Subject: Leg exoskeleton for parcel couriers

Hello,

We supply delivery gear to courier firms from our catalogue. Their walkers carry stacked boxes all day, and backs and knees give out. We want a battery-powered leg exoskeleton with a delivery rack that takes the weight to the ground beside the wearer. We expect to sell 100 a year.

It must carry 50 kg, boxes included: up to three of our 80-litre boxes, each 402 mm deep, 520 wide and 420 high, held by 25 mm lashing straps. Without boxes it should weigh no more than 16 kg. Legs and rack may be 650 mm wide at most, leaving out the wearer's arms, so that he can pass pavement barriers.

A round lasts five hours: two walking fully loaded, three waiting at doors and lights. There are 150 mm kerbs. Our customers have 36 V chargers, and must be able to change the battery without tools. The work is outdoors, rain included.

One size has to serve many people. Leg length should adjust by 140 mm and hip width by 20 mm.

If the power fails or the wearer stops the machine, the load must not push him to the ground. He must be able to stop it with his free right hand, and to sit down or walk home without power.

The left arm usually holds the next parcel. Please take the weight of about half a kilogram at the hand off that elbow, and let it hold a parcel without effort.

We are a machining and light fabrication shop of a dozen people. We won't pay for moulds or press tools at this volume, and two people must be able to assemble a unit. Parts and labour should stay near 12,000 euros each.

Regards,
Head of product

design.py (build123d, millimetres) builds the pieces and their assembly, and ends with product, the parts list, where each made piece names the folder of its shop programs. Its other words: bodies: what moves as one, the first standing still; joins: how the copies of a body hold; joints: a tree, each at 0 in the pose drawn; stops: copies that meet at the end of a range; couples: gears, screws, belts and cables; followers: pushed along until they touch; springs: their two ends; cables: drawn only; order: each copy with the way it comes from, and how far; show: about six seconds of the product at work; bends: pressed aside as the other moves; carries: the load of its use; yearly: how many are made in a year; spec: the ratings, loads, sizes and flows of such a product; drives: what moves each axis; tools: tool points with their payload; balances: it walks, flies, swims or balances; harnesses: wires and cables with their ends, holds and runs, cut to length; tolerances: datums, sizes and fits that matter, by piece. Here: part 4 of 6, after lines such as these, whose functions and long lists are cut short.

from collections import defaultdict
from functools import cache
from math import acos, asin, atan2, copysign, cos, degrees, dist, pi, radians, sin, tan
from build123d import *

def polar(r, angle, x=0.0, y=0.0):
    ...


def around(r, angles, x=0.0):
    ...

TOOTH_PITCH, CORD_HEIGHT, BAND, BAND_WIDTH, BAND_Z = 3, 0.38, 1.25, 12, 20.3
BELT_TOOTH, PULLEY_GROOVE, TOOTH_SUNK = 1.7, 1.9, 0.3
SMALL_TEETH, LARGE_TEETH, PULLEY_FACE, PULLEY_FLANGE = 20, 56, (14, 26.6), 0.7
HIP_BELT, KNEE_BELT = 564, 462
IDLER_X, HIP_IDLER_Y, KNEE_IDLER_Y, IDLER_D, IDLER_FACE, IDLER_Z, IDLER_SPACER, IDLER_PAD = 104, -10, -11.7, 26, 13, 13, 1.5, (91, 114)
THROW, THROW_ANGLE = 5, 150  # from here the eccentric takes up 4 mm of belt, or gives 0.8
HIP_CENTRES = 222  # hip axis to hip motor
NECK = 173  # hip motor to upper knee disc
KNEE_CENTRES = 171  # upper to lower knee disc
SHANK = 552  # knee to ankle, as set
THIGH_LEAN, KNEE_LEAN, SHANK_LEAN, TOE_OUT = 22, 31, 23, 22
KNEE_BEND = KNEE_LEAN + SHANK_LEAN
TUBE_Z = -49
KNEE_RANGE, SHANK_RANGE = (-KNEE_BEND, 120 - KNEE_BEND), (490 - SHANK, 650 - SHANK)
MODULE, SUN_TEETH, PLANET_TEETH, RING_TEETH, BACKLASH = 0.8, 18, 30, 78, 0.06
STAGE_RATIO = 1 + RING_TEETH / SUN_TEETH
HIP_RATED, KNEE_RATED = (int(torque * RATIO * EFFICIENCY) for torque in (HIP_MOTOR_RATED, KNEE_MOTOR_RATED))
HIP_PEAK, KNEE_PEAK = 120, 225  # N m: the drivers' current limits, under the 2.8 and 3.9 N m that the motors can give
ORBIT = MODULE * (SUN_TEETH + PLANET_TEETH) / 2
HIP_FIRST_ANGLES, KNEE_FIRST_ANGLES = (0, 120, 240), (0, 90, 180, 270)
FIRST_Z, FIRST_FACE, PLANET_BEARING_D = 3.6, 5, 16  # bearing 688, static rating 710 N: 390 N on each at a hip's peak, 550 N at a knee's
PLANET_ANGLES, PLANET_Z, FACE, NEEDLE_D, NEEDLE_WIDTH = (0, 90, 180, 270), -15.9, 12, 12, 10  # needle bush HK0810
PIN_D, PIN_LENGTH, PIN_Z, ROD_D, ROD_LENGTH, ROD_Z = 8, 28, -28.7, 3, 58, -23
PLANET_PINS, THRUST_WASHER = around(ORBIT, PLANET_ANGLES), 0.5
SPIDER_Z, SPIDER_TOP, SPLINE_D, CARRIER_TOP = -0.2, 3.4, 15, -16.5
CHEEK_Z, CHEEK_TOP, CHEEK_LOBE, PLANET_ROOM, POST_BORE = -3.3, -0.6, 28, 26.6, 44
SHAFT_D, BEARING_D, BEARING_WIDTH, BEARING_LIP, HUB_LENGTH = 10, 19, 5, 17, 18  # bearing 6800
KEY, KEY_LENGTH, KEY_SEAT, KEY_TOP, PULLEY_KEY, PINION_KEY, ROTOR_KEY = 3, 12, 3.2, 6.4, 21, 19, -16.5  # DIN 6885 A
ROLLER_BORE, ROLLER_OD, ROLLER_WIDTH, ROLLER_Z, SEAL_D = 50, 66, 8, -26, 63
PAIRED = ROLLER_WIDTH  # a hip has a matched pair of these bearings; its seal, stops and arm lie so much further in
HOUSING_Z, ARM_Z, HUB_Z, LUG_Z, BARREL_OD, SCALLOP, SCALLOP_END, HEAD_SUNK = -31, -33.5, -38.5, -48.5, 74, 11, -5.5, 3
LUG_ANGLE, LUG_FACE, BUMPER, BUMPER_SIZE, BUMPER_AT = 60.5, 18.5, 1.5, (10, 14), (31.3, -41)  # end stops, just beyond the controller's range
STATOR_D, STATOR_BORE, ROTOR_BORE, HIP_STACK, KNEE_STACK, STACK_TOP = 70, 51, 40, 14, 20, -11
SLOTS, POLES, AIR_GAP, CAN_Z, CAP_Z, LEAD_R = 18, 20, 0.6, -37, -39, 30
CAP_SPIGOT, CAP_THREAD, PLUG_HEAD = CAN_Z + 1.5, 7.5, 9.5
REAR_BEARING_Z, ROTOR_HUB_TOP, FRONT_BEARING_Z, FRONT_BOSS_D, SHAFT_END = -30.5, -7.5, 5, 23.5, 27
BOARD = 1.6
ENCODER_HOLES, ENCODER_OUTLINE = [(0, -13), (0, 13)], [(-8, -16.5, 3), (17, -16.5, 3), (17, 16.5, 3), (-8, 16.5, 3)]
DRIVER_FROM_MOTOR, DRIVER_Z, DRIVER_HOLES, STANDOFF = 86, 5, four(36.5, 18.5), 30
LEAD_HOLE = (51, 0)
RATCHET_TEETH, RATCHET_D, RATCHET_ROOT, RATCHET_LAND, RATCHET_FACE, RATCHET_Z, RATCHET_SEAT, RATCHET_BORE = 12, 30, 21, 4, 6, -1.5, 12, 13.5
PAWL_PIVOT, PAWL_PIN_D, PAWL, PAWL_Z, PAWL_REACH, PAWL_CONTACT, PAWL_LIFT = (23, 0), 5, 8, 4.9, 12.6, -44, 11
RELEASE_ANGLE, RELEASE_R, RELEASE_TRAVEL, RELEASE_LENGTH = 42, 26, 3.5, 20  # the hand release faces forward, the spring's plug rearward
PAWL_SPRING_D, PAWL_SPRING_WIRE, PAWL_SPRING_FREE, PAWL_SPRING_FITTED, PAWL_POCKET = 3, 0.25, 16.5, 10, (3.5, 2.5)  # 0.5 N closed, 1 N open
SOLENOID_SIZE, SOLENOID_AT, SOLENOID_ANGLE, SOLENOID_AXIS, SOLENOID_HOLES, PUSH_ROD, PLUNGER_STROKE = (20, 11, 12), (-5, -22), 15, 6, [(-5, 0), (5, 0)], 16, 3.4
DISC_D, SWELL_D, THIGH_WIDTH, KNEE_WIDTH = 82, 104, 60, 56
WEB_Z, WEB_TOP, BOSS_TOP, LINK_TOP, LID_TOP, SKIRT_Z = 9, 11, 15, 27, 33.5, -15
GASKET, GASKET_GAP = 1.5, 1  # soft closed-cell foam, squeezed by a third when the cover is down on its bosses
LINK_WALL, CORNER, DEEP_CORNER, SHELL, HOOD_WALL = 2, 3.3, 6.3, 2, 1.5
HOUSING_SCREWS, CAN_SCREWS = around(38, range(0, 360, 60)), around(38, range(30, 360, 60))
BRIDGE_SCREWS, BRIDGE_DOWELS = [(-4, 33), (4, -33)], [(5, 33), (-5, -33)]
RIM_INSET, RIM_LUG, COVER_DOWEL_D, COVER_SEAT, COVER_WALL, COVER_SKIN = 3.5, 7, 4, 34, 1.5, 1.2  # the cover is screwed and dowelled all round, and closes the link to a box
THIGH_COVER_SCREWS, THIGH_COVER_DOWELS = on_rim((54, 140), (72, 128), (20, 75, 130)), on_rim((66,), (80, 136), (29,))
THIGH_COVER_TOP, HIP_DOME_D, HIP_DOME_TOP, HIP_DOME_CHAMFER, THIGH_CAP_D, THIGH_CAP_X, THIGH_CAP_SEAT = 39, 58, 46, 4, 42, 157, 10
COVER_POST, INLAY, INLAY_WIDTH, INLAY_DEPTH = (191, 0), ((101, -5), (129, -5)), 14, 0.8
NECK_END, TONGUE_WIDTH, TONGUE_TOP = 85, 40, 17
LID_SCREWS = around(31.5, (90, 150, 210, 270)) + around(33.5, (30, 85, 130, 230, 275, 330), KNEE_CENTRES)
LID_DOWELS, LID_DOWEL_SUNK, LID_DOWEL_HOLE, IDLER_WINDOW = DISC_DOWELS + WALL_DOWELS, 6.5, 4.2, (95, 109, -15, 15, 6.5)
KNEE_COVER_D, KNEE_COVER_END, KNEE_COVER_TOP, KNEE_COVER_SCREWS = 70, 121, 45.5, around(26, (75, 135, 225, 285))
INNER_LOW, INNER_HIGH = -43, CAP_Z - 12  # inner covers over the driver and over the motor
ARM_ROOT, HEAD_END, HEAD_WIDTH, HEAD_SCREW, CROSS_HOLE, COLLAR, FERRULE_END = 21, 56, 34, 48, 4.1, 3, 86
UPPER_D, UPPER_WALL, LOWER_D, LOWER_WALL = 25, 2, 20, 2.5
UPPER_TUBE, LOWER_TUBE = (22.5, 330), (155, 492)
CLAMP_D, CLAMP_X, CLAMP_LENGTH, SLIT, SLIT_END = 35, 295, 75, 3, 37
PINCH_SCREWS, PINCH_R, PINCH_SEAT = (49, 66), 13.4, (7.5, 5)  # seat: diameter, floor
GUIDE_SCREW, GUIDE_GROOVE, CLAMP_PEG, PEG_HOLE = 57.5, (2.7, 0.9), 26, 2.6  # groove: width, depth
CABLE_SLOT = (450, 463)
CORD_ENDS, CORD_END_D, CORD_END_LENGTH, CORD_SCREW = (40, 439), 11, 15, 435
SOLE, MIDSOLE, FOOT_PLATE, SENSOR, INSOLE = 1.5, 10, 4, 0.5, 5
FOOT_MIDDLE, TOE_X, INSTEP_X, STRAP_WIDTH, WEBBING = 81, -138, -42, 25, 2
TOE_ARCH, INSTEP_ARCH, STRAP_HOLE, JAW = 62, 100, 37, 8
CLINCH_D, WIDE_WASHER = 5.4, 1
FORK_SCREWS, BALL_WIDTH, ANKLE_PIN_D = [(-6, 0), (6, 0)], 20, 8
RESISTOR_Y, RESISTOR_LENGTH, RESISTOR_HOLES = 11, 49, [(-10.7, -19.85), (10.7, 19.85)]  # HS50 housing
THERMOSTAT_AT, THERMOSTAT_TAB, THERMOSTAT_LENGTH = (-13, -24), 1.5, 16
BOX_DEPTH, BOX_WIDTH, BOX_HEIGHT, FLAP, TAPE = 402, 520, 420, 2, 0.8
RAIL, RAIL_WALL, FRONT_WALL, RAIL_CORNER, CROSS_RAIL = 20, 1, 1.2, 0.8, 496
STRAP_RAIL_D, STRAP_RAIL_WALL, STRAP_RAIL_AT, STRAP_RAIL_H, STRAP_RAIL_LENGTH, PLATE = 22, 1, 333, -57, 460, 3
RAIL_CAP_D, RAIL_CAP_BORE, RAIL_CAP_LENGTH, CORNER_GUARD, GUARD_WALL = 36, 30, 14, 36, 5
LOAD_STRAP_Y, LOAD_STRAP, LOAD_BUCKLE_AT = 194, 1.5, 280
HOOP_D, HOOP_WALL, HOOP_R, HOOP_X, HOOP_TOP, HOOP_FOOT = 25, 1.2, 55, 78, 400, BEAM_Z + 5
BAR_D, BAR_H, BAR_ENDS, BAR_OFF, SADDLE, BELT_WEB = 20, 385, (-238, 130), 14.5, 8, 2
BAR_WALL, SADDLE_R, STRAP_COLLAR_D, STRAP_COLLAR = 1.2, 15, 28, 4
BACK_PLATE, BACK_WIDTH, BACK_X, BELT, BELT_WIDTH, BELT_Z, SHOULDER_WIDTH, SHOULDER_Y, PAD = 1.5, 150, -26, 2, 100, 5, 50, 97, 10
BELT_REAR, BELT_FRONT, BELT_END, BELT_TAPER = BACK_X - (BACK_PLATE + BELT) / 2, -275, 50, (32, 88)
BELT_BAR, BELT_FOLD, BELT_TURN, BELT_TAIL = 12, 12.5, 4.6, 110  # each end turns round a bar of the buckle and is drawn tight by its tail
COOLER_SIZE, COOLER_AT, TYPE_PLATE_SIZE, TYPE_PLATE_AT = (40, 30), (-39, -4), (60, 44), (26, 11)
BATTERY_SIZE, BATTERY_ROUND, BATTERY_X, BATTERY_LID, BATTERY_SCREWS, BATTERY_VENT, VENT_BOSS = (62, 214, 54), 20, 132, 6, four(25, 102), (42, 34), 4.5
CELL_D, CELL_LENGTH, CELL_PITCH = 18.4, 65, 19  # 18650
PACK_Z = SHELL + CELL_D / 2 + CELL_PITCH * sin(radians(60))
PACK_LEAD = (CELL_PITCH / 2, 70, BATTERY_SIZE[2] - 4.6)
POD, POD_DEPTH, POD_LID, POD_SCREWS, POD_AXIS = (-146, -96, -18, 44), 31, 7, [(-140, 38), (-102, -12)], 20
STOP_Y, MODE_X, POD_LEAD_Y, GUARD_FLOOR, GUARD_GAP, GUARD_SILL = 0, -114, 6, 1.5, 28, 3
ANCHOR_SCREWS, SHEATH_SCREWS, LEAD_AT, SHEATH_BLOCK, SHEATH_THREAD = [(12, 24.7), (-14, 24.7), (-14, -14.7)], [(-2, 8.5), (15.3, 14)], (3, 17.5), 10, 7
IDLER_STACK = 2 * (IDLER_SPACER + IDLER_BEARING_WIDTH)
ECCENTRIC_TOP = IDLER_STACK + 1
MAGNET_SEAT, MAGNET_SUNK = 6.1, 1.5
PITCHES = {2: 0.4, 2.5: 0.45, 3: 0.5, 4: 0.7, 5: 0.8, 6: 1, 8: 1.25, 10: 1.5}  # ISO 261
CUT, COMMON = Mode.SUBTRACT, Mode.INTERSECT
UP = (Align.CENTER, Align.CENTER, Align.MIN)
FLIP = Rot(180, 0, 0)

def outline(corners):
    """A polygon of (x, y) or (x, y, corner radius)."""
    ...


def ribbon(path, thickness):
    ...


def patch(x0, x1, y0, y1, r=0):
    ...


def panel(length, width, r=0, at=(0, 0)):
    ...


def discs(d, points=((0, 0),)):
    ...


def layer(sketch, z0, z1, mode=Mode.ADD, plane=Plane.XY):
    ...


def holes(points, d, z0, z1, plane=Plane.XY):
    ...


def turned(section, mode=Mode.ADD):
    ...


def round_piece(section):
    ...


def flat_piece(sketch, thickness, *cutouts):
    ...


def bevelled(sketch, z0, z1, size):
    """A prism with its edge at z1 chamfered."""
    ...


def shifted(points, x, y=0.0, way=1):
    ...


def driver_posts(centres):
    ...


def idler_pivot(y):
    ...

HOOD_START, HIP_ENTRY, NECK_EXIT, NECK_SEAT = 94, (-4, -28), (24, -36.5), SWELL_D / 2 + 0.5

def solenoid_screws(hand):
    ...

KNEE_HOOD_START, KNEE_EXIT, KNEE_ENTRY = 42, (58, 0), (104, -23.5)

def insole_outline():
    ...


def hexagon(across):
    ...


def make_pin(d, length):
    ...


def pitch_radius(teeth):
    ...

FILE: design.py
def sun_angle(carrier_angle):
    """Where a sun meshes with the planets of a carrier that stands at this angle."""
    return copysign(180 / SUN_TEETH, carrier_angle) + carrier_angle * STAGE_RATIO


def facings(turns):
    """For a band round these (centre, radius), the way that the run after each faces; a negative radius bears on its back."""
    return [degrees(atan2(b[1] - a[1], b[0] - a[0]) - acos((ra - rb) / dist(a, b))) for (a, ra), (b, rb) in zip(turns, turns[1:] + turns[:1])]


def belt_lay(centres, idler_y, length, arm_angle):
    """A left leg's belt: its turns on the pitch line, the middles of its teeth, and the small pulley's angle."""
    turns = [((0, 0), pitch_radius(LARGE_TEETH)), ((IDLER_X, idler_y), CORD_HEIGHT - BAND - IDLER_D / 2), ((centres, 0), pitch_radius(SMALL_TEETH))]
    normals, sunk, teeth = facings(turns), CORD_HEIGHT + TOOTH_SUNK, []
    along = radians(sun_angle(sun_angle(arm_angle)) - normals[-1]) * turns[0][1] % TOOTH_PITCH
    for k, ((centre, r), (onward, next_r)) in enumerate(zip(turns, turns[1:] + turns[:1])):
        wrap = radians(copysign(1, r) * (normals[k] - normals[k - 1]) % 360) * abs(r)
        a, b = Vector(polar(r - sunk, normals[k], *centre)), Vector(polar(next_r - sunk, normals[k], *onward))
        while along < wrap:
            angle = normals[k - 1] + degrees(along / r)
            teeth.append(polar(r - sunk, angle, *centre))
            along += TOOTH_PITCH
        while along < wrap + (b - a).length:
            teeth.append(tuple(a + (b - a).normalized() * (along - wrap))[:2])
            along += TOOTH_PITCH
        along -= wrap + (b - a).length
    return turns, teeth[:length // TOOTH_PITCH], angle

HIP_LAY, KNEE_LAY = belt_lay(HIP_CENTRES, HIP_IDLER_Y, HIP_BELT, THIGH_LEAN), belt_lay(KNEE_CENTRES, KNEE_IDLER_Y, KNEE_BELT, 180 + KNEE_BEND)


def make_timing_belt(lay):
    turns, teeth, _ = lay
    normals = facings(turns)
    with BuildPart() as belt:
        with BuildSketch():
            for grow, mode in ((BAND - CORD_HEIGHT, Mode.ADD), (-CORD_HEIGHT, CUT)):
                with BuildLine():
                    arcs = [ThreePointArc(*(polar(r + grow, a, *centre) for a in (normals[k - 1], crown, normals[k]))) for k, ((centre, r), crown) in enumerate(zip(turns, (180, -90, 0)))]
                    for k, arc in enumerate(arcs):
                        Line(arcs[k - 1] @ 1, arc @ 0)
                make_face(mode=mode)
            add(discs(BELT_TOOTH, teeth))
        extrude(amount=BAND_WIDTH / 2, both=True)
    return belt.part


def make_solenoid():
    """Hangs from z = 0 and pushes along x."""
    length, width, height = SOLENOID_SIZE
    with BuildPart() as solenoid:
        layer(patch(-length / 2, length / 2, -height, 0) - patch(1 - length / 2, length / 2 - 1, 1 - height, -2), -width / 2, width / 2, plane=Plane.XZ)
        layer(panel(9, 9.5, 2.5, (0, -SOLENOID_AXIS - 0.5)), 1 - length / 2, length / 2 - 1, plane=Plane.YZ)  # coil
        holes([(0, -SOLENOID_AXIS)], 4.1, -length / 2, 4, Plane.YZ)
        holes([(0, -SOLENOID_AXIS)], 2.1, 0, length / 2, Plane.YZ)
        holes(SOLENOID_HOLES, 2, 0, -2.8)
    return solenoid.part


def make_solenoid_plunger():
    return round_piece([(0, -12), (4, -12, 0.3), (4, 4), (2, 4), (2, PUSH_ROD, 0.5), (0, PUSH_ROD)])


def make_standoff():
    with BuildPart() as standoff:
        layer(hexagon(5.5), 0, STANDOFF)
        layer(discs(3), -6, 0)
        holes([(0, 0)], 3, STANDOFF - 8, STANDOFF)
    return standoff.part


def make_cord_upper_end():
    groove = HEAD_SCREW - CORD_ENDS[0]
    with BuildPart() as end:
        add(make_pin(CORD_END_D, CORD_END_LENGTH))
        layer(discs(CORD_END_D + 1) - discs(6.2), groove - CROSS_HOLE / 2, groove + CROSS_HOLE / 2, CUT)
    return end.part


def make_grommet(hole, bore):
    """Pushed in from outside, over its tapered inner lip."""
    return round_piece([(bore, -1.2), (hole - 0.5, -1.2), (hole + 1.5, -0.3), (hole + 1.5, 0), (hole, 0), (hole, SHELL), (hole + 2, SHELL), (hole + 2, SHELL + 1.2, 0.5), (bore, SHELL + 1.2)])


CLIP_REACH, CLIP_HEIGHT, CLIP_FOOT = 11, 4.2, 2.4


def make_cable_clip(bore):
    with BuildPart() as clip:
        layer(discs(2 * CLIP_HEIGHT, [(CLIP_REACH, CLIP_HEIGHT)]) + patch(-5, CLIP_REACH, 0, CLIP_FOOT), -5, 5, plane=Plane.XZ)
        holes([(CLIP_REACH, CLIP_HEIGHT)], bore, -5, 5, Plane.XZ)
        holes([(0, 0)], 4.4, 0, 3)
    return clip.part


def make_rod_end_body():
    with BuildPart() as body:
        layer(discs(28), -5.25, 5.25, plane=Plane.XZ)
        fillet(body.edges().filter_by(GeomType.CIRCLE), 1.6)
        turned([(0, -48), (10, -48, 1), (10, -19), (11.2, -15.5), (10, -11.8), (0, -11.8)])
        Sphere(9.55, mode=CUT)
    return body.part


def make_rod_end_ball():
    with BuildPart() as ball:
        Sphere(9.52)
        layer(discs(11), -BALL_WIDTH / 2, BALL_WIDTH / 2, plane=Plane.XZ)
        holes([(0, 0)], ANKLE_PIN_D, -BALL_WIDTH, BALL_WIDTH, Plane.XZ)
    return ball.part


def make_tube_plug():
    return round_piece([(0, -10), (BAR_D - 2 * BAR_WALL + 0.1, -10, 1), (BAR_D - 2 * BAR_WALL + 0.1, 0), (BAR_D, 0), (BAR_D, 3, 1), (0, 3)])


def make_cap_plug():
    return round_piece([(RAIL_CAP_BORE - 3, -8), (RAIL_CAP_BORE + 0.1, -8, 0.8), (RAIL_CAP_BORE + 0.1, 0, 0.8), (0, 0), (0, -1.5), (RAIL_CAP_BORE - 3, -1.5)])


def make_rail_plug():
    bore = RAIL - 2 * FRONT_WALL
    with BuildPart() as plug:
        add(bevelled(panel(RAIL, RAIL, 1.5), 0, 3, 1))
        layer(panel(bore + 0.1, bore + 0.1, 1) - panel(bore - 3, bore - 3), -10, 0)
    return plug.part


def make_sole_sensor():
    return flat_piece(insole_outline() + patch(-20, -4, 4, 40), SENSOR)


def make_ratchet_buckle():
    with BuildPart() as buckle:
        layer(outline([(-22, 0), (22, 0), (24, 9, 3), (8, 13, 5), (-14, 22, 4), (-25, 17, 3)]), -16, 16)
        layer(outline([(-8, 8), (26, 5.5), (26, 24), (-8, 24)]), -11, 11, CUT)
        layer(patch(-JAW, JAW, -WEBBING - 1.5, 0), -16, 16)
        ways = patch(-JAW, JAW, -WEBBING, 0) + patch(-30, JAW, WEBBING, 2 * WEBBING) + patch(JAW, 30, -1, 2 * WEBBING)  # one half ends in it, the other is drawn through
        layer(ways, -STRAP_WIDTH / 2, STRAP_WIDTH / 2, CUT)
    return buckle.part


def make_strap_buckle(*ways):
    """Grips one strap's end and the other's tail; ways: (width, from, to) of each, which run along x."""
    with BuildPart() as buckle:
        add(bevelled(panel(26, max(way[0] for way in ways) + 6, 3), ways[0][1] - 1.5, ways[-1][2] + 4, 1.5))
        for width, z0, z1 in ways:
            layer(panel(30, width), z0, z1, CUT)
    return buckle.part


def make_lap_buckle():
    return make_strap_buckle((STRAP_WIDTH, -BELT / 2 - WEBBING, -BELT / 2), (STRAP_WIDTH, BELT / 2, BELT / 2 + WEBBING))


def make_belt_buckle():
    with BuildPart() as buckle:
        add(bevelled(panel(56, 58, 4), -BELT - 2, BELT_FOLD + 3, 2))
        holes([(0, -35), (0, 35)], 18, -BELT - 2, BELT_FOLD + 3)
        for side in (-1, 1):  # the belt's ends turn round these bars
            way = patch(side * (BELT_BAR - BELT / 2), side * 30, -BELT, BELT_FOLD) - patch(side * (BELT_BAR + BELT_TURN), side * 30, 0, BELT_FOLD - BELT)
            layer(way, -BELT_END / 2, BELT_END / 2, CUT, Plane.XZ)
    return buckle.part


def make_vent_plug():
    return round_piece([(6, -6), (12, -6, 0.5), (12, 0), (18, 0), (18, 4, 1.5), (0, 4), (0, 1), (6, 1)])


def make_stop_button():
    return round_piece([(0, -16), (15, -16), (15, -9), (16, -9), (16, 0), (20, 0), (20, 5), (14, 5), (14, 9), (30, 9, 1), (30, 20, 4), (0, 20)])


def make_power_switch():
    return round_piece([(0, -22), (15, -22), (15, -9), (16, -9), (16, 0), (19, 0), (19, 2, 1), (12, 2), (12, 3.5, 0.5), (0, 3.5)])


def make_brake_resistor():
    with BuildPart() as resistor:
        layer(panel(28, RESISTOR_LENGTH, 1), 0, 2)
        add(bevelled(panel(13.8, RESISTOR_LENGTH), 2, 14.8, 1.5))
        holes(RESISTOR_HOLES, 3.2, 0, 2)
    return resistor.part


def make_thermostat():
    with BuildPart() as thermostat:
        layer(patch(-3.2, THERMOSTAT_LENGTH, -5, 5, 1), 0, THERMOSTAT_TAB)
        layer(patch(4, THERMOSTAT_LENGTH, -5, 5, 1), THERMOSTAT_TAB, 5)
        holes([(0, 0)], 3.4, 0, THERMOSTAT_TAB)
    return thermostat.part


def make_cell_pack():
    """Three bundles of seven cells end to end; the protection module takes the last cell's place."""
    bundle, half = [(0, PACK_Z)] + shifted(around(CELL_PITCH, range(120, 480, 60)), 0, PACK_Z), CELL_LENGTH / 2
    x, y, z = PACK_LEAD
    with BuildPart() as pack:
        layer(discs(CELL_D, bundle[:-1]), -3 * half, 3 * half, plane=Plane.XZ)
        layer(discs(CELL_D, bundle[-1:]), -half, 3 * half, plane=Plane.XZ)
        for at in (3 - 3 * half, -half, half, 3 * half - 3):  # cell holders
            layer(outline(bundle[1:]), at - 3, at + 3, plane=Plane.XZ)
        layer(patch(x - 7, x + 7, PACK_Z + 11, z + 2.5, 1), -y, 1 - half, plane=Plane.XZ)
    return pack.part


def make_cooler():
    width, height = COOLER_SIZE
    with BuildPart() as cooler:
        layer(panel(width, height), 0, 1.5)
        with GridLocations((width - 1) / 8, 0, 9, 1):
            Box(1, height, 8, align=UP)
    return cooler.part


def make_delivery_box():
    flap = lambda a, b: outline([(a, BOX_HEIGHT - 12), (a + 4, BOX_HEIGHT - 82, 25), (b - 4, BOX_HEIGHT - 82, 25), (b, BOX_HEIGHT - 12)])
    tape = lambda a, b: patch(a, b, BOX_HEIGHT - 74, BOX_HEIGHT - 48, 6)
    with BuildPart() as box:
        layer(patch(0, BOX_DEPTH, -BOX_WIDTH / 2, BOX_WIDTH / 2), 0, BOX_HEIGHT)
        fillet(box.edges(), 10)
        layer(flap(12, BOX_DEPTH - 12), -BOX_WIDTH / 2 - 2 * FLAP, BOX_WIDTH / 2 + 2 * FLAP, plane=Plane.XZ)  # the lid's flaps
        layer(flap(12 - BOX_WIDTH / 2, BOX_WIDTH / 2 - 12), BOX_DEPTH, BOX_DEPTH + FLAP - TAPE, plane=Plane.YZ)
        layer(tape(24, BOX_DEPTH - 24), -BOX_WIDTH / 2 - 2 * FLAP - TAPE, BOX_WIDTH / 2 + 2 * FLAP + TAPE, plane=Plane.XZ)  # sewn along each flap
        layer(tape(24 - BOX_WIDTH / 2, BOX_WIDTH / 2 - 24), BOX_DEPTH, BOX_DEPTH + FLAP, plane=Plane.YZ)
        piping = patch(7, BOX_DEPTH - 7, 7, BOX_HEIGHT - 7, 8) - patch(11, BOX_DEPTH - 11, 11, BOX_HEIGHT - 11, 4)
        layer(piping, -BOX_WIDTH / 2 - FLAP, BOX_WIDTH / 2 + FLAP, plane=Plane.XZ)
    return box.part


def make_base_box():
    with BuildPart() as box:
        add(make_delivery_box())
        for tab in (((74, 400), (30, 285)), ((288, 402), (252, 222)), ((322, 50), (322, 12)), ((172, 2), (156, -48)), ((285, 20), (262, -14))):  # webbing tabs
            for side in (-1, 1):
                layer(ribbon(tab, 40), side * (BOX_WIDTH / 2 - 11), side * (BOX_WIDTH / 2 + 3.5 * FLAP if tab[1][1] > 0 else BOX_WIDTH / 2 - 8), plane=Plane.XZ)
        for tail in (((232, 2), (196, -72)), ((122, 2), (66, -112))):  # loose ends on the right side
            layer(ribbon(tail, 40), 11 - BOX_WIDTH / 2, 8 - BOX_WIDTH / 2, plane=Plane.XZ)
    return box.part


def load_strap_turns():
    """Round the front rail, the strap rail, the rear rail and the stack: (centre, radius) of each turn, and the way that the run after it faces."""
    rear, top, r = BOX_DEPTH + FLAP, 3 * BOX_HEIGHT, STRAP_RAIL_D / 2
    turns = [((0.1, 0.1 - RAIL), 0.15), ((STRAP_RAIL_AT, STRAP_RAIL_H), r), ((BOX_DEPTH - 0.1, 0.1 - RAIL), 0.15), ((rear - 10, 10), 10), ((rear - 10, top - 10), 10), ((10, top - 10), 10)]
    return turns, facings(turns)


def make_cam_buckle():
    """x along the webbing, z outward from its inner face."""
    with BuildPart() as buckle:
        layer(outline([(-22, -3, 2), (22, -3, 2), (22, 5, 2), (-2, 12, 6), (-22, 8, 3)]), -16.5, 16.5, plane=Plane.XZ)
        layer(panel(50, STRAP_WIDTH), 0, LOAD_STRAP, CUT)
        layer(panel(8, STRAP_WIDTH + 1, 1, (-13, 0)), -3, 12, CUT)
    return buckle.part


def make_load_strap():
    turns, normals = load_strap_turns()
    with BuildPart() as band:
        with BuildSketch(Plane.XZ):
            for grow, mode in ((LOAD_STRAP, Mode.ADD), (0, CUT)):
                with BuildLine():
                    arcs = [CenterArc(centre, radius + grow, normals[k - 1], (normals[k] - normals[k - 1]) % 360) for k, (centre, radius) in enumerate(turns)]
                    for k, arc in enumerate(arcs):
                        Line(arcs[k - 1] @ 1, arc @ 0)
                make_face(mode=mode)
            root = polar(LOAD_BUCKLE_AT - 26, normals[0] + 90, *polar(turns[0][1] + LOAD_STRAP - 0.5, normals[0], *turns[0][0]))
            add(ribbon([root, (*polar(45, normals[0] - 75, *root), 30), polar(85, normals[0] - 55, *root)], LOAD_STRAP))  # the tail that hangs from the buckle
        extrude(amount=STRAP_WIDTH / 2, both=True)
    return band.part


# ================================================================ Where each copy sits, and the order in which it goes in
# Screws in tapped metal take medium thread locker, gears grease, and the drives' machined flanges and outer grommets a film of sealant
PLACES, BODIES, JOINS = defaultdict(list), defaultdict(list, frame=[]), []
JOINTS, COUPLES, DRIVES, STOPS, BENDS, CORDS, HARNESSES, FOLLOWERS, SPRINGS = ([] for _ in range(9))
X, Y, Z = Vector(1, 0, 0), Vector(0, 1, 0), Vector(0, 0, 1)
ALONG_X = Rot(0, 90, 0)


def point(place, x=0.0, y=0.0, z=0.0):
    return [round(v, 4) for v in (place * Pos(x, y, z)).position]


def heading(place, way):
    return [round(v, 6) for v in (place * Pos(way)).position - place.position]


def passing(body, place, at, way):
    """A point of a cable, and the way that it runs there."""
    return [body, point(place, *at), heading(place, way)]


def spread(points, z, turn=Rot()):
    return [Pos(x, y, z) * turn for x, y in points]


class Bench:
    """A sub-assembly: what is put on it is placed in its frame and belongs to its body."""

    def __init__(self, name, body, frame):
        self.name, self.body, self.frame, self.steps = name, body, frame, []

    def at(self, frame, body=None):
        other = Bench(self.name, body or self.body, frame)
        other.steps = self.steps
        return other

    def place(self, piece, where, body=None, **joins):
        PLACES[piece].append(self.frame * where)
        copy = f"{piece}-{len(PLACES[piece])}"
        BODIES[body or self.body].append(copy)
        JOINS.extend([copy, other, how] for how, others in joins.items() for other in ([others] if isinstance(others, str) else others))
        return copy

    def step(self, copies, way, travel=70):
        move = {"in_place": way} if isinstance(way, str) else {"path": [heading(self.frame, w) for w in way]} if isinstance(way, list) else {"from": heading(self.frame, way), "travel": travel}
        self.steps.append({"put": copies, **(move if self.steps else {})})

    def put(self, piece, where=Pos(), way=Z, travel=70, **joins):
        copies = [self.place(piece, w, **joins) for w in (where if isinstance(where, list) else [where])]
        self.step(copies, way, travel)
        return copies if isinstance(where, list) else copies[0]

    def take(self, other, way, travel=90):
        self.steps.append({"group": other.name, "steps": other.steps})
        self.step(["@" + other.name], way, travel)

    def bearing(self, where, way, shaft_body, kind="Ball bearing", **joins):
        """Gives its outer ring; joins: of the inner ring."""
        rings = [self.place(f"{kind} outer ring", where), self.place(f"{kind} inner ring", where, shaft_body, **joins)]
        self.step(rings, way)
        return rings[0]

    def encoder(self, where, spacer, way):
        """The board on two spacers, its chip facing the magnet; where: the face that it stands on."""
        self.put(f"Encoder spacer {spacer} mm", [where * p for p in spread(ENCODER_HOLES, 0)], way)
        board = self.put("Encoder board", where * Pos(0, 0, spacer + BOARD) * FLIP, way)
        self.put("Cap screw M2x12", [where * p for p in spread(ENCODER_HOLES, spacer + BOARD)], way)
        return board


def place_of(copy):
    piece, _, number = copy.rpartition("-")
    return PLACES[piece][int(number) - 1]


def hinge(name, on, moves, at, axis, **words):
    JOINTS.append({"name": name, "type": "hinge", "on": on, "moves": moves, "at": at, "axis": list(axis), **words})


def foot_raised(side):
    return {f"{side} hip": 30, f"{side} knee": 55}


# ---- Wiring: (net, wire, amps) from pin 1 on
ENCODER_WIRES = [("+3V3", "AWG30 PTFE red", 0.02), ("GND", "AWG30 PTFE black", 0.02), ("SDA", "AWG30 PTFE blue", 0.01), ("SCL", "AWG30 PTFE yellow", 0.01)]
HIP_PHASES, KNEE_PHASES = ([(phase, f"{size} silicone {colour}", amps) for phase, colour in zip("UVW", ("yellow", "green", "blue"))] for size, amps in (("AWG16", 10), ("1.5 mm2", 13)))
THERMISTOR_WIRES = [("WINDING", "AWG30 PTFE white", 0.001), ("GND", "AWG30 PTFE grey", 0.001)]
LINK_WIRES = [("+12V", "AWG28 silicone orange", 0.2), ("GND", "AWG28 silicone black", 0.2), ("CANH", "AWG28 silicone yellow", 0.05), ("CANL", "AWG28 silicone green", 0.05)]
SENSE_WIRES = [(net, f"AWG28 silicone {colour}", 0.01) for net, colour in (("BATTERY_SENSE", "white"), ("DRIVE_SENSE", "grey"), ("STOP_SENSE", "violet"))]
MODE_WIRES = [(net, f"AWG28 silicone {colour}", 0.01) for net, colour in (("MODE", "blue"), ("LAMP_RED", "red"), ("LAMP_GREEN", "brown"), ("GND", "black"))]
STOP_WIRES = [(net, f"AWG28 silicone {colour}", 0.01) for net, colour in (("STOP_A", "white"), ("ON", "orange"), ("STOP_B", "grey"), ("ON", "yellow"))]
BRAKE_WIRES = [("BRAKE_FEED", "AWG26 silicone red", 0.3), ("BRAKE_COIL", "AWG26 silicone black", 0.3)]
SOLE_WIRES = [("+3V3", "AWG28 silicone red", 0.01), ("HEEL", "AWG28 silicone white", 0.01), ("TOE", "AWG28 silicone grey", 0.01)]


def bus_wires(rail, amps):
    return ([(rail, "AWG20 silicone red", amps / 2)] * 2 + [("+12V", "AWG26 silicone orange", 0.4), ("CANH", "twisted yellow", 0.05)]
            + [("GND", "AWG20 silicone black", amps / 2)] * 2 + [("GND", "AWG26 silicone black", 0.4), ("CANL", "twisted green", 0.05)])


def socket(board, ref, **words):
    return {"board": board, "ref": ref, **words}


def terminal(copy, by, at, out, row=X, **words):
    return {"on": copy, "by": by, "at": point(place_of(copy), *at), "out": heading(place_of(copy), out), "row": heading(place_of(copy), row), **words}


def gripped(copy, at=(0, 0, SHELL / 2), along=Z, **words):
    return {"by": copy, "at": point(place_of(copy), *at), "along": heading(place_of(copy), along), **words}


def tied(copy, at, along):
    return {"tie": copy, "at": point(place_of(copy), *at), "along": heading(place_of(copy), along)}


def stuck(by, copy, frame, at, along, **words):
    return {"by": by, "on": copy, "at": point(frame, *at), "along": heading(frame, along), **words}


def led(length, frame, *points, cover=None):
    """A free length of cable and the points along which the fitter leads it."""
    return [length, *(point(frame, *p) for p in points)], {"cover": cover} if cover else {}


def harness(name, after, wires, *way):
    """way: an end, then free lengths and holds in turn, and the other end."""
    holds = {f"hold {k}": hold for k, hold in enumerate(way[2:-1:2], 1)}
    names = ["a", *holds, "b"]
    pair = [[net, str(pin), str(pin), wire.split()[-1], amps] for pin, (net, wire, amps) in enumerate(wires, 1) if "twisted" in wire]
    HARNESSES.append({"name": name.capitalize(), "after": after, "ends": {"a": way[0], "b": way[-1]}, "holds": holds,
                      "runs": [{"via": [start, *via, end], **cover} for start, (via, cover), end in zip(names, way[1::2], names[1:])],
                      "wires": [[net, f"a.{pin}", f"b.{pin}", wire, amps] for pin, (net, wire, amps) in enumerate(wires, 1) if "twisted" not in wire],
                      "cables": [{"kind": "2x0.14 twisted pair robot cable", "d": 2.2, "from": "a", "to": "b", "cores": pair}] * bool(pair)})
    return HARNESSES[-1]


def wire_drive(name, frame, centres, driver, winding, cap, motor_encoder, joint_encoder, standoff, brake, phases):
    motor, (x, y), sunk = frame * Pos(centres, 0, 0), LEAD_HOLE, 0 if brake else KNEE_STACK - HIP_STACK
    harness(f"{name} phases", standoff, phases, terminal(winding, "lead", (-LEAD_R, 0, 5), Z, -Y, pitch=3.2), led(50 + sunk, motor, (-33, 0, CAP_Z - 5), (-44, 0, CAP_Z - 5), (-49, 0, -30), cover="sleeve"), socket(driver, "J3"))
    sensors = harness(f"{name} motor sensors", standoff, ENCODER_WIRES, socket(motor_encoder, "J1"), led(24, motor), stuck("tape", cap, motor, (-26, -17, CAP_Z - 1.5), X),
                      led(58, motor, (-42, -15, CAP_Z - 1), (-56, -15, -29), (-58.5, -19, -13)), socket(driver, "J4"))
    sensors["ends"]["c"] = terminal(winding, "lead", (*polar(LEAD_R, 165), 5), Z, -Y, pitch=1)
    sensors["runs"].append(["b", 62 + sunk, point(motor, -55, -13, -28), point(motor, -38, -9, CAP_Z - 4), "c"])
    sensors["wires"] += [[net, f"c.{pin}", f"b.{pin + len(ENCODER_WIRES)}", wire, amps] for pin, (net, wire, amps) in enumerate(THERMISTOR_WIRES, 1)]
    harness(f"{name} joint encoder", standoff, ENCODER_WIRES, socket(joint_encoder, "J1"),
            led(round(centres) - 77, frame, (29, y, 35.8), (x - 5, y, 35.8), (x, y, 28), (x - 1, y, 5), (x + 1, y - 2, -9), (centres - 113, -5, -10)), socket(driver, "J5"))
    if brake:
        solenoid, housing, hand = brake
        harness(f"{name} brake", standoff, BRAKE_WIRES, terminal(solenoid, "lead", (-SOLENOID_SIZE[0] / 2, 4 * hand, -3), -X, Z, pitch=1.3),
                led(28, motor, (-19, -20 * hand, 7)), stuck("glue", housing, motor, (-26, -10 * hand, WEB_Z - 1.4), Vector(-1, 2 * hand).normalized(), after=solenoid),
                led(78, motor, (-33, -hand, 5.5), (-40, 1, 1), (-42, 8, -12), (-52, 11, -20), (-58.5, 19, -14)), socket(driver, "J7"))


def wire_leg(side, hand, thigh, knee, hip_drive, knee_drive, clip, cord, foot, power, case_grommet, board_screw):
    (hip_driver, hip_standoffs, _, link), (hip_entry, neck_exit) = hip_drive
    (knee_driver, knee_standoffs, knee_can, _), (knee_entry, knee_exit) = knee_drive
    hip_standoff, knee_standoff, post = hip_standoffs[0], knee_standoffs[0], hip_standoffs[3 if hand > 0 else 2]
    board, sensor, heel_grommet, ankle_pin, heel = foot
    mirror_y = lambda *points: [(x, hand * y, z) for x, y, z in points]
    harness(f"{side} hip bus", hip_standoff, bus_wires(f"VDRIVE>V{side.upper()}", 8), socket(hip_driver, "J1", keyed="by length"),
            led(38, thigh, *mirror_y((112, -3, -28))), gripped(hip_entry),
            led(133, thigh, *mirror_y((74, -13, -31), (54, -24, -55), (27, -16, -66)), cover="braid"), gripped(clip, (CLIP_REACH, 0, CLIP_HEIGHT), Y),
            led(184, WAIST, *mirror_y((28, -172, -9), (38, -142, 10), (70, -95, 27)), cover="braid"), gripped(case_grommet, after=board_screw),
            led(120 + 15 * hand, CASE, (-hand * 76, 45, 25), (20 - hand * 38, 26, 47)), socket(power, "J2" if hand > 0 else "J3", after=board_screw, keyed="by length"))
    harness(f"{side} knee bus", hip_standoff, bus_wires("VDRIVE", 8), socket(hip_driver, "J2", keyed="by length"),
            led(55, thigh, *mirror_y((140, 6, -25), (158, 21, -22))), stuck("tape", post, place_of(post), (0, -hand * 6, 23), X),
            led(120, thigh, *mirror_y((188, 32, -36), (205, 27, CAP_Z - 4), (240, 20, CAP_Z - 4))), gripped(neck_exit),
            led(48, knee, cover="braid"), stuck("tape", link, knee, (KNEE_CENTRES + NECK - NECK_END + 2, -hand * 24.5, SKIRT_Z - 3.3), X),
            led(96, knee, *mirror_y((205, -40, -23)), cover="braid"), stuck("tape", knee_can, knee, (KNEE_CENTRES, -hand * (DISC_D / 2 + 3.3), -26), X),
            led(85, knee, *mirror_y((118, -46, -24)), cover="braid"), gripped(knee_entry),
            led(60, knee, *mirror_y((99, -11, -24), (80, -2, -27))), socket(knee_driver, "J1", after=knee_standoff))
    harness(f"{side} cord upper tail", knee_standoff, LINK_WIRES, socket(knee_driver, "J6"), led(45, knee, (66, 6, -24)), gripped(knee_exit),
            led(115, knee, (48, 4 * hand, -59), (16, 8 * hand, -58), (*polar(-ARM_ROOT, hand * KNEE_BEND), TUBE_Z), cover="sleeve"), terminal(cord[0], "lead", (0, 0, 0), -Z, pitch=1, after=f"@{side} shank"))
    tail = place_of(cord[2]) * Pos(0, 0, -LOWER_TUBE[0])
    harness(f"{side} cord lower tail", ankle_pin, LINK_WIRES, terminal(cord[1], "lead", (0, 0, CORD_END_LENGTH), Z, pitch=1),
            led(55, tail, (1, 0, CABLE_SLOT[0]), (12, 0, CABLE_SLOT[1]), cover="sleeve"), tied(cord[2], (LOWER_D / 2 + 1.5, 0, 329), Z),
            led(110, tail, (30, -hand * 10, 525), cover="sleeve"), gripped(heel_grommet),
            led(70, heel, *mirror_y((26, 12, 32), (34, -6, 26))), socket(board, "J1"))
    harness(f"{side} sole sensor", ankle_pin, SOLE_WIRES, terminal(sensor, "lead", (-12, 6, SENSOR * (hand > 0)), hand * Z, pitch=2.5),
            led(130, heel, *mirror_y((-18, 2, 38), (-34, -14, 36), (-15, -28, 27), (10, -16, 25))), socket(board, "J2"))


def wire_waist(power, main, board_screw, grommets, switch, cells, battery_case, thumb_screw, resistor, thermostat, hoop, bar, anchor_grommet, clips, pod_grommet, button, mode):
    pair = lambda nets, wire, amps: [(net, f"{wire} {colour}", amps) for net, colour in zip(nets, ("red", "black"))]
    harness("board link", board_screw, LINK_WIRES + SENSE_WIRES + MODE_WIRES[:3] + [("DRIVE_ON", "AWG28 silicone pink", 0.01)], socket(main, "J1"), led(65, CASE, (-36, 3, 32), (-8, 0, 32)), socket(power, "J4"))
    harness("power switch", switch, pair(("ON", "GND"), "AWG26", 0.01), terminal(switch, "solder", (0, 0, -22), -Z, pitch=5), led(120, CASE, (-50, -36, 24), (-15, -36, 40), (8, -36, 36)), socket(power, "J5"))
    harness("brake resistor", board_screw, pair(("VBRAKE", "BRAKE"), "AWG20 silicone", 3.3), terminal(resistor, "lead", (0, -RESISTOR_LENGTH / 2, 8), -Y, pitch=3), led(38, WAIST, (90, -27, -42)), gripped(grommets[1]),
            led(75, CASE, (-21, -19, 30), (-4, -22, 42)), socket(power, "J7", fitted_in_place=True))
    harness("thermostat", board_screw, pair(("COOL", "STOP_A"), "AWG26 silicone", 0.01), terminal(thermostat, "lead", (THERMOSTAT_LENGTH, 0, 3), X, Y, pitch=3), led(24, WAIST), gripped(grommets[2]),
            led(60, CASE, (-27, -29, 20), (-14, -31, 32)), socket(power, "J8", fitted_in_place=True))
    harness("battery", cells, pair(("BATTERY", "GND"), "AWG12 PTFE", 17)[::-1], terminal(cells, "lead", PACK_LEAD, Y, pitch=4.8),
            led(37, WAIST), stuck("glue", battery_case, place_of(battery_case), (PACK_LEAD[0], BATTERY_SIZE[1] / 2 - 1, PACK_LEAD[2]), Y),
            led(120, WAIST, (BATTERY_X + 10, 135, -78), (BATTERY_X + 2, 148, -50), (BATTERY_X - 7, 135, -22), cover="sleeve"), socket(power, "J1", after=thumb_screw))
    on_hoop = [stuck("tape", hoop, SHELF, (-HOOP_D / 2, -HOOP_R - HOOP_D / 2 - 2, up), Z) for up in (40, 185, 330)]
    on_bar = [tied(bar, (0, -BAR_D / 2 - 2, BAR_ENDS[1] + out), Z) for out in (150, 175)]
    sleeved = lambda length, *points: led(length, WAIST, *points, cover="sleeve")
    on_cheek = [gripped(clip, (CLIP_REACH, 0, CLIP_HEIGHT), Y) for clip in clips]
    arm = harness("arm buttons", board_screw, STOP_WIRES, socket(power, "J6"), led(90, CASE, (0, 38, 34), (-40, 47, 25)), gripped(grommets[0]),
            sleeved(135, (86, -64, 28), (55, -72, 42)), on_hoop[0], sleeved(146), on_hoop[1], sleeved(146), on_hoop[2], sleeved(112, (-132, -84, 373), (-144, -118, 374)), on_bar[0], sleeved(26), on_bar[1],
            led(104, ANCHOR, (-50, 0, LEAD_AT[1]), (-12, 1, LEAD_AT[1]), cover="sleeve"), gripped(anchor_grommet),
            led(360, WAIST, (-146, -305, 262), (-108, -355, 174), cover="braid"), on_cheek[0], led(79, ELBOW, cover="braid"), on_cheek[1],
            led(106, ELBOW, (-24, -10, 15), (-46, -16, 20), (-72, 2, POD_AXIS), cover="braid"), gripped(pod_grommet),
            led(12, ELBOW), {"at": point(ELBOW, POD[1] - 13, POD_LEAD_Y, POD_AXIS), "along": list(X)},
            led(28, ELBOW), terminal(button, "solder", (0, 0, -16), -Z, Y, pitch=3))
    arm["ends"]["c"] = terminal(mode, "solder", (0, 0, -22), -Z, pitch=3)
    arm["runs"].append([list(arm["holds"])[-1], 25, "c"])
    arm["wires"] += [[net, f"a.{pin + len(STOP_WIRES)}", f"c.{pin}", wire, amps] for pin, (net, wire, amps) in enumerate(MODE_WIRES, 1)]


def planet_bench(bench, body, carrier, angle, z, axis):
    """A planet, in mesh with the ring gear at this angle round the joint."""
    aside = Bench(body, body, bench.frame * Rot(0, 0, angle) * Pos(ORBIT, 0, z) * Rot(0, 0, -angle * RING_TEETH / PLANET_TEETH))
    hinge(body, carrier, body, point(aside.frame, z=FIRST_FACE / 2), axis)
    return aside

def fit_brake(motor, name, hand, housing):
    pawl_body, plunger_body, release = f"{name} pawl", f"{name} brake", f"{name} brake release"
    pawl = motor.put("Knee brake pawl", Pos(0, 0, PAWL_Z) * Rot(90 - hand * 90, 0, 0), -Z, body=pawl_body)
    motor.put("Pawl pin", Pos(*PAWL_PIVOT, WEB_Z) * FLIP, -Z)
    seat = Rot(0, 0, hand * SOLENOID_ANGLE) * Pos(SOLENOID_AT[0], hand * SOLENOID_AT[1], WEB_Z)
    solenoid, plunger = motor.place("Knee brake solenoid", seat), motor.place("Knee brake plunger", seat * Pos(0, 0, -SOLENOID_AXIS) * ALONG_X, plunger_body)
    motor.step([solenoid, plunger], -Z)
    motor.put("Cap screw M2x4", spread(solenoid_screws(hand), WEB_TOP))
    rear, front = (motor.at(motor.frame * Rot(0, 0, way * RELEASE_ANGLE) * Pos(RELEASE_R, 0, PAWL_Z) * ALONG_X) for way in (-hand, hand))
    spring = rear.put("Pawl spring", travel=30)
    rear.put("Set screw M4x5", Pos(0, 0, PAWL_SPRING_FITTED + 5), travel=20)
    front.put("Release screw", Pos(0, 0, RELEASE_TRAVEL + RELEASE_LENGTH), travel=30, body=release)
    hinge(pawl_body, motor.body, pawl_body, point(motor.frame, *PAWL_PIVOT, PAWL_Z), heading(motor.frame, -hand * Z), range=(0, PAWL_LIFT))
    JOINTS.append({"name": plunger_body, "type": "slide", "on": motor.body, "moves": plunger_body, "at": point(place_of(plunger)), "axis": heading(place_of(plunger), -Z), "range": (0, PLUNGER_STROKE)})
    JOINTS.append({"name": release, "type": "screw", "on": motor.body, "moves": release, "at": point(front.frame, z=11), "axis": heading(front.frame, -Z), "pitch": PITCHES[4],
                   "range": (0, 360 * RELEASE_TRAVEL / PITCHES[4])})
    FOLLOWERS.append({"joint": pawl_body, "between": [pawl, plunger], "toward": 1})
    SPRINGS.append({"copy": spring, "from": [pawl_body, point(rear.frame)], "to": [motor.body, point(rear.frame, z=PAWL_SPRING_FITTED)]})
    DRIVES.append({"joint": plunger_body, "by": [solenoid, plunger], "rated": 2, "peak": 5, "speed": 200})
    return solenoid, housing, hand


def fit_motor(bench, name, hand, link, at, angle, axis, knee):
    rotor, motor = f"{name} rotor", bench.at(bench.frame * at)
    turning, aside = bench.at(motor.frame * Rot(0, 0, angle), rotor), Bench(f"{name} motor shaft", rotor, motor.frame * Rot(0, 0, angle))
    shaft = aside.put("Motor shaft")
    if knee:
        slip_ring = aside.put("Tolerance ring", Pos(0, 0, RATCHET_Z), press=shaft)
        aside.at(motor.frame * Pos(0, 0, RATCHET_Z + RATCHET_FACE / 2)).put("Knee brake disc", Rot(90 - hand * 90, 0, PAWL_CONTACT - 2.5) * Pos(0, 0, -RATCHET_FACE / 2), press=slip_ring)
    aside.at(motor.frame, bench.body).bearing(Pos(0, 0, FRONT_BEARING_Z), Z, rotor, press=shaft)
    motor.take(aside, -Z)
    turning.put("Key", Pos(KEY_SEAT, 0, PINION_KEY) * ALONG_X, [4 * X, 40 * Z])
    pulley = turning.put("Small pulley")
    turning.put("Wide washer M4", Pos(0, 0, PULLEY_FACE[1] + PULLEY_FLANGE))
    turning.put("Button screw M4x8", Pos(0, 0, PULLEY_FACE[1] + PULLEY_FLANGE + WIDE_WASHER))
    brake = fit_brake(motor, name, hand, link) if knee else None
    turning.put("Key", Pos(KEY_SEAT, 0, ROTOR_KEY) * ALONG_X, [4 * X, -40 * Z])
    magnets = Bench(rotor, rotor, turning.frame * Pos(0, 0, ROTOR_HUB_TOP) * FLIP)
    ring = magnets.put("Knee rotor" if knee else "Rotor", Pos(0, 0, 1.5), glue=magnets.put("Rotor hub", glue=shaft))
    motor.take(magnets, -Z)
    motor.bearing(Pos(0, 0, REAR_BEARING_Z), -Z, rotor, press=shaft)
    shell = Bench(f"{name} stator", bench.body, motor.frame)
    can, foot = shell.put("Motor can"), STACK_TOP - (KNEE_STACK if knee else HIP_STACK)
    stator = shell.place("Knee stator" if knee else "Stator", Pos(0, 0, foot), glue=can)
    windings = [shell.place("Knee end winding" if knee else "End winding", where) for where in (Pos(0, 0, foot) * FLIP, Pos(0, 0, STACK_TOP))]
    shell.step([stator, *windings], -Z)
    motor.take(shell, -Z)
    cap = motor.put("Motor cap", way=-Z)
    motor.put("Cap screw M3x45", spread(CAN_SCREWS, CAP_Z, FLIP), -Z)
    tail = turning.at(turning.frame * Pos(0, 0, REAR_BEARING_Z) * FLIP)
    tail.put("Encoder magnet", Pos(0, 0, PLUG_HEAD - MAGNET_SUNK), glue=tail.put("Magnet plug", glue=shaft))
    encoder = motor.encoder(Pos(0, 0, CAP_Z) * Rot(0, 180, 0), 4, -Z)
    hinge(rotor, bench.body, rotor, point(motor.frame, z=ROTOR_KEY), axis)
    return can, cap, pulley, stator, windings[0], ring, encoder, brake


def fit_idler(bench, name, y, axis):
    """On the back of the strand that is slack while the leg bears weight."""
    idler = Bench(f"{name} idler", f"{name} idler", bench.frame * Pos(IDLER_X, y, IDLER_Z) * Rot(0, 0, -copysign(THROW_ANGLE, y)))
    roller = idler.put("Idler roller")
    for z in (IDLER_STACK / 2, 0):
        JOINS.append([idler.bearing(Pos(0, 0, z + IDLER_SPACER), Z if z else -Z, bench.body, "Idler bearing"), roller, "press"])
        idler.put("Idler spacer", Pos(0, 0, z), -Z, body=bench.body)
    idler.put("Idler eccentric", body=bench.body)
    bench.take(idler, Z)
    bench.put("Button screw M3x16", Pos(*idler_pivot(y), IDLER_Z + ECCENTRIC_TOP))
    hinge(idler.body, bench.body, idler.body, point(idler.frame, z=IDLER_STACK / 2), axis)
    return roller


def fit_drive(bench, name, hand, link, belt, lay, arm, arm_angle, middle, axis, sense, rating, close, knee):
    """Motor, belt and two planetary stages in a link. arm: the body on the output; sense: 1 if the joint moves it, -1 if it moves the link."""
    (_, ((_, idler_y), _), ((centres, _), _)), _, motor_angle = lay
    carrier, sun_body, carrier_angle = f"{name} carrier", f"{name} sun", sun_angle(arm_angle)
    fast = bench.at(bench.frame * Rot(0, 0, sun_angle(carrier_angle)), sun_body)
    sun = fast.put("Sun shaft", way=-Z)
    bench.bearing(Pos(0, 0, BOSS_TOP - BEARING_WIDTH), Z, sun_body, press=sun)
    fast.put("Key", Pos(KEY_SEAT, 0, PULLEY_KEY) * ALONG_X, [4 * X, 40 * Z])
    large = fast.put("Large pulley")
    bench.bearing(Pos(0, 0, LINK_TOP), Z, sun_body, press=sun)
    can, cap, small, stator, winding, rotor, motor_encoder, brake = fit_motor(bench, name, hand, link, Pos(centres, 0, 0), hand * motor_angle, axis, knee)
    bench.put("Large grommet", Pos(*LEAD_HOLE, WEB_Z), press=link)
    roller = fit_idler(bench, name, hand * idler_y, axis)
    loop = bench.put(belt, Pos(0, 0, BAND_Z) * Rot(90 - hand * 90, 0, 0), "wound")
    close()
    ring = bench.put("Ring gear", way=-Z)

    spider, quick, strong = Bench(carrier, carrier, bench.frame * Rot(0, 0, carrier_angle)), [], []
    plate = spider.put("Knee input carrier" if knee else "Input carrier")
    second_sun = spider.put("Second sun", way=-Z, press=plate)
    for k, angle in enumerate(KNEE_FIRST_ANGLES if knee else HIP_FIRST_ANGLES, 1):
        aside = planet_bench(bench, f"{name} first planet {k}", carrier, carrier_angle + angle, FIRST_Z, axis)
        quick.append((aside.body, aside.put("First planet")))
        JOINS.append([aside.bearing(Pos(), Z, carrier, "Planet bearing", glue=plate), quick[-1][1], "press"])
        spider.take(aside, Z)
    bench.take(spider, -Z)

    output = Bench(f"{name} output", bench.body, bench.frame * Rot(0, 0, middle))
    turning = output.at(bench.frame * Rot(0, 0, arm_angle), arm)
    housing, more = output.put("Bearing housing" if knee else "Hip bearing housing"), 0 if knee else PAIRED
    output.put("Stop pad", [Rot(0, 0, side * LUG_ANGLE) * Pos(BUMPER_AT[0], side * LUG_FACE, BUMPER_AT[1] - more) * Rot(side * 90, 0, 0) for side in (-1, 1)], -Z, glue=housing)
    for z in sorted({ROLLER_Z - more, ROLLER_Z}):
        races = [output.place("Output bearing outer ring", Pos(0, 0, z), press=housing), turning.place("Output bearing inner ring", Pos(0, 0, z))]
        output.step(races, Z)
    output.put("Output seal", Pos(0, 0, HOUSING_Z - more), -Z, press=housing)
    cage = Bench(f"{name} cage", arm, turning.frame)
    flange = cage.put("Output carrier")
    pins = cage.put("Planet pin", spread(PLANET_PINS, PIN_Z), press=flange)
    rod = cage.put("Encoder rod", Pos(0, 0, ROD_Z), glue=flange)
    cage.put("Sun washer", Pos(0, 0, CARRIER_TOP))
    cage.put("Thrust washer", spread(PLANET_PINS, CARRIER_TOP))
    for k, angle in enumerate(PLANET_ANGLES, 1):
        aside = planet_bench(bench, f"{name} second planet {k}", arm, arm_angle + angle, PLANET_Z, axis)
        strong.append((aside.body, aside.put("Planet")))
        aside.put("Needle bush", Pos(0, 0, (FACE - NEEDLE_WIDTH) / 2), press=strong[-1][1])
        cage.take(aside, Z)
    cage.put("Thrust washer", spread(PLANET_PINS, CHEEK_Z - THRUST_WASHER))
    cage.put("Carrier cheek", press=pins)
    output.take(cage, Z)
    JOINS.append([flange, races[1], "press"])
    bench.take(output, -Z)
    bench.put("Cap screw M3x35" if knee else "Cap screw M3x45", spread(HOUSING_SCREWS, HOUSING_Z - more + HEAD_SUNK, FLIP), -Z)
    tip = bench.at(bench.frame * Pos(0, 0, ROD_Z + ROD_LENGTH), arm)
    tip.put("Encoder magnet", glue=tip.put("Magnet holder", Pos(0, 0, MAGNET_SUNK - 4), glue=rod))
    joint_encoder = bench.encoder(Pos(0, 0, LID_TOP), 6, Z)
    driver = bench.put("Driver board", Pos(centres - DRIVER_FROM_MOTOR, 0, DRIVER_Z) * FLIP, -Z)
    standoffs = bench.put("Standoff", spread(driver_posts(centres), DRIVER_Z - BOARD, FLIP), -Z)

    hinge(sun_body, bench.body, sun_body, point(bench.frame, z=BAND_Z), axis)
    hinge(carrier, bench.body, carrier, point(bench.frame, z=SPIDER_Z), axis)
    COUPLES.append({"follows": carrier, "drive": name, "ratio": sense * STAGE_RATIO, "between": [second_sun, strong[0][1]], "planet": True})
    COUPLES.append({"follows": sun_body, "drive": carrier, "ratio": STAGE_RATIO, "between": [sun, quick[0][1]], "planet": True})
    COUPLES.append({"follows": f"{name} rotor", "drive": sun_body, "ratio": LARGE_TEETH / SMALL_TEETH, "between": [small, large], "belt": loop})
    COUPLES.append({"follows": f"{name} idler", "drive": sun_body, "between": [roller, large], "belt": loop, "crossed": True})
    for gears, drive, way in ((quick, carrier, 1), (strong, name, sense)):
        COUPLES.extend({"follows": body, "drive": drive, "ratio": -way * RING_TEETH / PLANET_TEETH, "between": [planet, ring], "planet": True} for body, planet in gears)
    DRIVES.append({"joint": name, "by": [stator, rotor], **rating, "brake": knee})
    wire_drive(name, bench.frame, centres, driver, winding, cap, motor_encoder, joint_encoder, standoffs[0], brake, KNEE_PHASES if knee else HIP_PHASES)
    return driver, standoffs, can, link


def fit_hood(bench, piece, centres, grommets):
    cover = bench.put(piece, way=-Z, travel=90)
    bench.put("Button screw M3x8", spread(driver_posts(centres), DRIVER_Z - BOARD - STANDOFF - 2.4, FLIP), -Z)
    return [bench.at(bench.frame * where).put(size, travel=12, press=cover) for size, where in grommets]


def fit_thigh(leg, side, hand):
    link = leg.put(f"{side.title()} thigh link")

    def close():
        leg.put("Dowel 2.5x8", spread(BRIDGE_DOWELS, LINK_TOP - 4), press=link)
        leg.put("Bearing bridge")
        leg.put("Sunk screw M3x12", spread(BRIDGE_SCREWS, LID_TOP))

    driver = fit_drive(leg, f"{side} hip", hand, link, "Hip belt", HIP_LAY, f"{side} yoke", hand * THIGH_LEAN, hand * 60, Y, -1, {"rated": HIP_RATED, "peak": HIP_PEAK, "speed": 180}, close, knee=False)
    exit_place = Pos(HIP_CENTRES, 0) * Rot(0, 0, hand * NECK_EXIT[0]) * Pos(NECK_SEAT - SHELL, 0, NECK_EXIT[1]) * ALONG_X
    leg.put("Thigh hood gasket", Pos(0, 0, SKIRT_Z - GASKET), -Z, glue=link)
    hooded = fit_hood(leg, f"{side.title()} thigh hood", HIP_CENTRES, [("Bus grommet", Pos(HOOD_START + SHELL, hand * HIP_ENTRY[0], HIP_ENTRY[1]) * Rot(0, -90, 0)), ("Bus grommet", exit_place)])
    leg.put("Thigh inlay", Pos(0, hand * (THIGH_WIDTH / 2 - INLAY_DEPTH), (1 + hand) * INLAY[0][1]) * Rot(-hand * 90, 0, 0), hand * Y, glue=link)
    leg.put("Dowel 4x12", spread(THIGH_COVER_DOWELS, LINK_TOP - 7), press=link)
    cover = leg.put("Thigh cover")
    leg.put("Cap screw M3x14", spread(THIGH_COVER_SCREWS, COVER_SEAT))
    leg.put("Button screw M3x20", Pos(*COVER_POST, THIGH_COVER_TOP))
    leg.put("Thigh cap", Pos(THIGH_CAP_X, 0, THIGH_COVER_TOP), glue=cover)
    return driver, hooded


def fit_knee(knee, side, hand):
    housing = knee.put("Knee housing")

    def close():
        knee.put("Dowel 4x10", spread(LID_DOWELS, LINK_TOP - LID_DOWEL_SUNK), press=housing)
        plate = knee.put("Knee lid")
        knee.put("Sunk screw M3x12", spread(LID_SCREWS, LID_TOP))
        knee.put("Large grommet", Pos(*LEAD_HOLE, LID_TOP - SHELL), press=plate)
        knee.put("Knee cover gasket", Pos(0, 0, LID_TOP), glue=plate)

    driver = fit_drive(knee, f"{side} knee", hand, housing, "Knee belt", KNEE_LAY, f"{side} shank", hand * (180 + KNEE_BEND), hand * 240, -Y, 1, {"rated": KNEE_RATED, "peak": KNEE_PEAK, "speed": 300}, close, knee=True)
    knee.put("Knee hood seal", way=-Z, glue=housing)
    hooded = fit_hood(knee, f"{side.title()} knee hood", KNEE_CENTRES, [("Bus grommet", Pos(KNEE_ENTRY[0], hand * (SHELL - KNEE_WIDTH / 2), KNEE_ENTRY[1]) * Rot(hand * 90, 0, 0)),
                                                                        ("Tail grommet", Pos(*KNEE_EXIT, INNER_LOW + SHELL) * FLIP)])
    knee.put("Knee cover")
    knee.put("Cap screw M2.5x14", spread(KNEE_COVER_SCREWS, KNEE_COVER_TOP - 2.6))
    return driver, hooded


def fit_shank(shank, side):
    """The coiled cord goes in last, through the head, and comes out again once two screws are slackened."""
    head = shank.put("Shank head")
    upper = shank.at(shank.frame * Pos(0, 0, TUBE_Z) * ALONG_X)
    collar = upper.put("Shank collar", Pos(0, 0, HEAD_END))  # before the tube, whose swell it can't pass
    sleeve = upper.put("Upper tube", Pos(0, 0, UPPER_TUBE[0]), glue=[head, collar])
    upper.put("Upper ferrule", Pos(0, 0, UPPER_TUBE[0]), Z, 320, glue=sleeve)
    lower = Bench(f"{side} lower tube", f"{side} lower shank", upper.frame)
    slider = lower.put("Lower tube", Pos(0, 0, LOWER_TUBE[0]))
    clamp = lower.at(upper.frame, shank.body).put("Length clamp", Pos(0, 0, CLAMP_X), Z, 220, glue=sleeve)
    lower.put("Tube guide", Pos(0, 0, LOWER_TUBE[0]), -Z, glue=slider)
    lower.put("Lower ferrule", Pos(0, 0, LOWER_TUBE[1]), glue=slider)
    lower.put("Thin nut M10", Pos(0, 0, LOWER_TUBE[1] + 33))
    ankle = Pos(0, 0, SHANK) * Rot(0, 0, 90)
    lower.step([lower.place("Rod end body", ankle), lower.place("Rod end ball", ankle, f"{side} foot")], Z)
    upper.take(lower, Z, 240)
    tipped = lambda r, z: Pos(r + 8, 0, z) * ALONG_X
    upper.put("Guide screw", [tipped(LOWER_D / 2 - GUIDE_GROOVE[1] + 0.1, CLAMP_X + GUIDE_SCREW), tipped(UPPER_D / 2 - UPPER_WALL, CLAMP_X + CLAMP_PEG)], X)
    upper.put("Cap screw M4x14", [Pos(PINCH_SEAT[1], PINCH_R, CLAMP_X + z) * ALONG_X for z in PINCH_SCREWS], X)
    aside = LOWER_D / 2 - LOWER_WALL - CORD_END_D / 2
    cord_foot = upper.put("Coiled cord lower end", Pos(-aside, 0, CORD_ENDS[1] - CORD_END_LENGTH), [aside * X, (ARM_ROOT - 1 - CORD_ENDS[1]) * Z, 40 * X], body=lower.body)
    upper.put("Guide screw", tipped(CORD_END_D / 2 - aside, CORD_SCREW), X, body=lower.body)
    cord_top = upper.put("Coiled cord upper end", Pos(0, 0, CORD_ENDS[0]), -Z, 100)
    shank.put("Button screw M4x12", Pos(HEAD_SCREW, 0, ARM_Z))  # pins tube and ferrule to the head; its tip lies in the groove of the cord's end
    JOINTS.append({"name": f"{side} shank length", "type": "slide", "on": shank.body, "moves": lower.body, "at": point(upper.frame, z=CLAMP_X + GUIDE_SCREW), "axis": heading(upper.frame, Z),
                   "range": SHANK_RANGE, "after": foot_raised(side), "holds_by": [clamp, slider]})
    CORDS.append({"d": 10, "finish": "black rubber", "through": [[shank.body, point(place_of(cord_top), z=CORD_END_LENGTH), heading(upper.frame, Z)], [lower.body, point(place_of(cord_foot), x=aside / 2), heading(upper.frame, Z)]]})
    return cord_top, cord_foot, slider
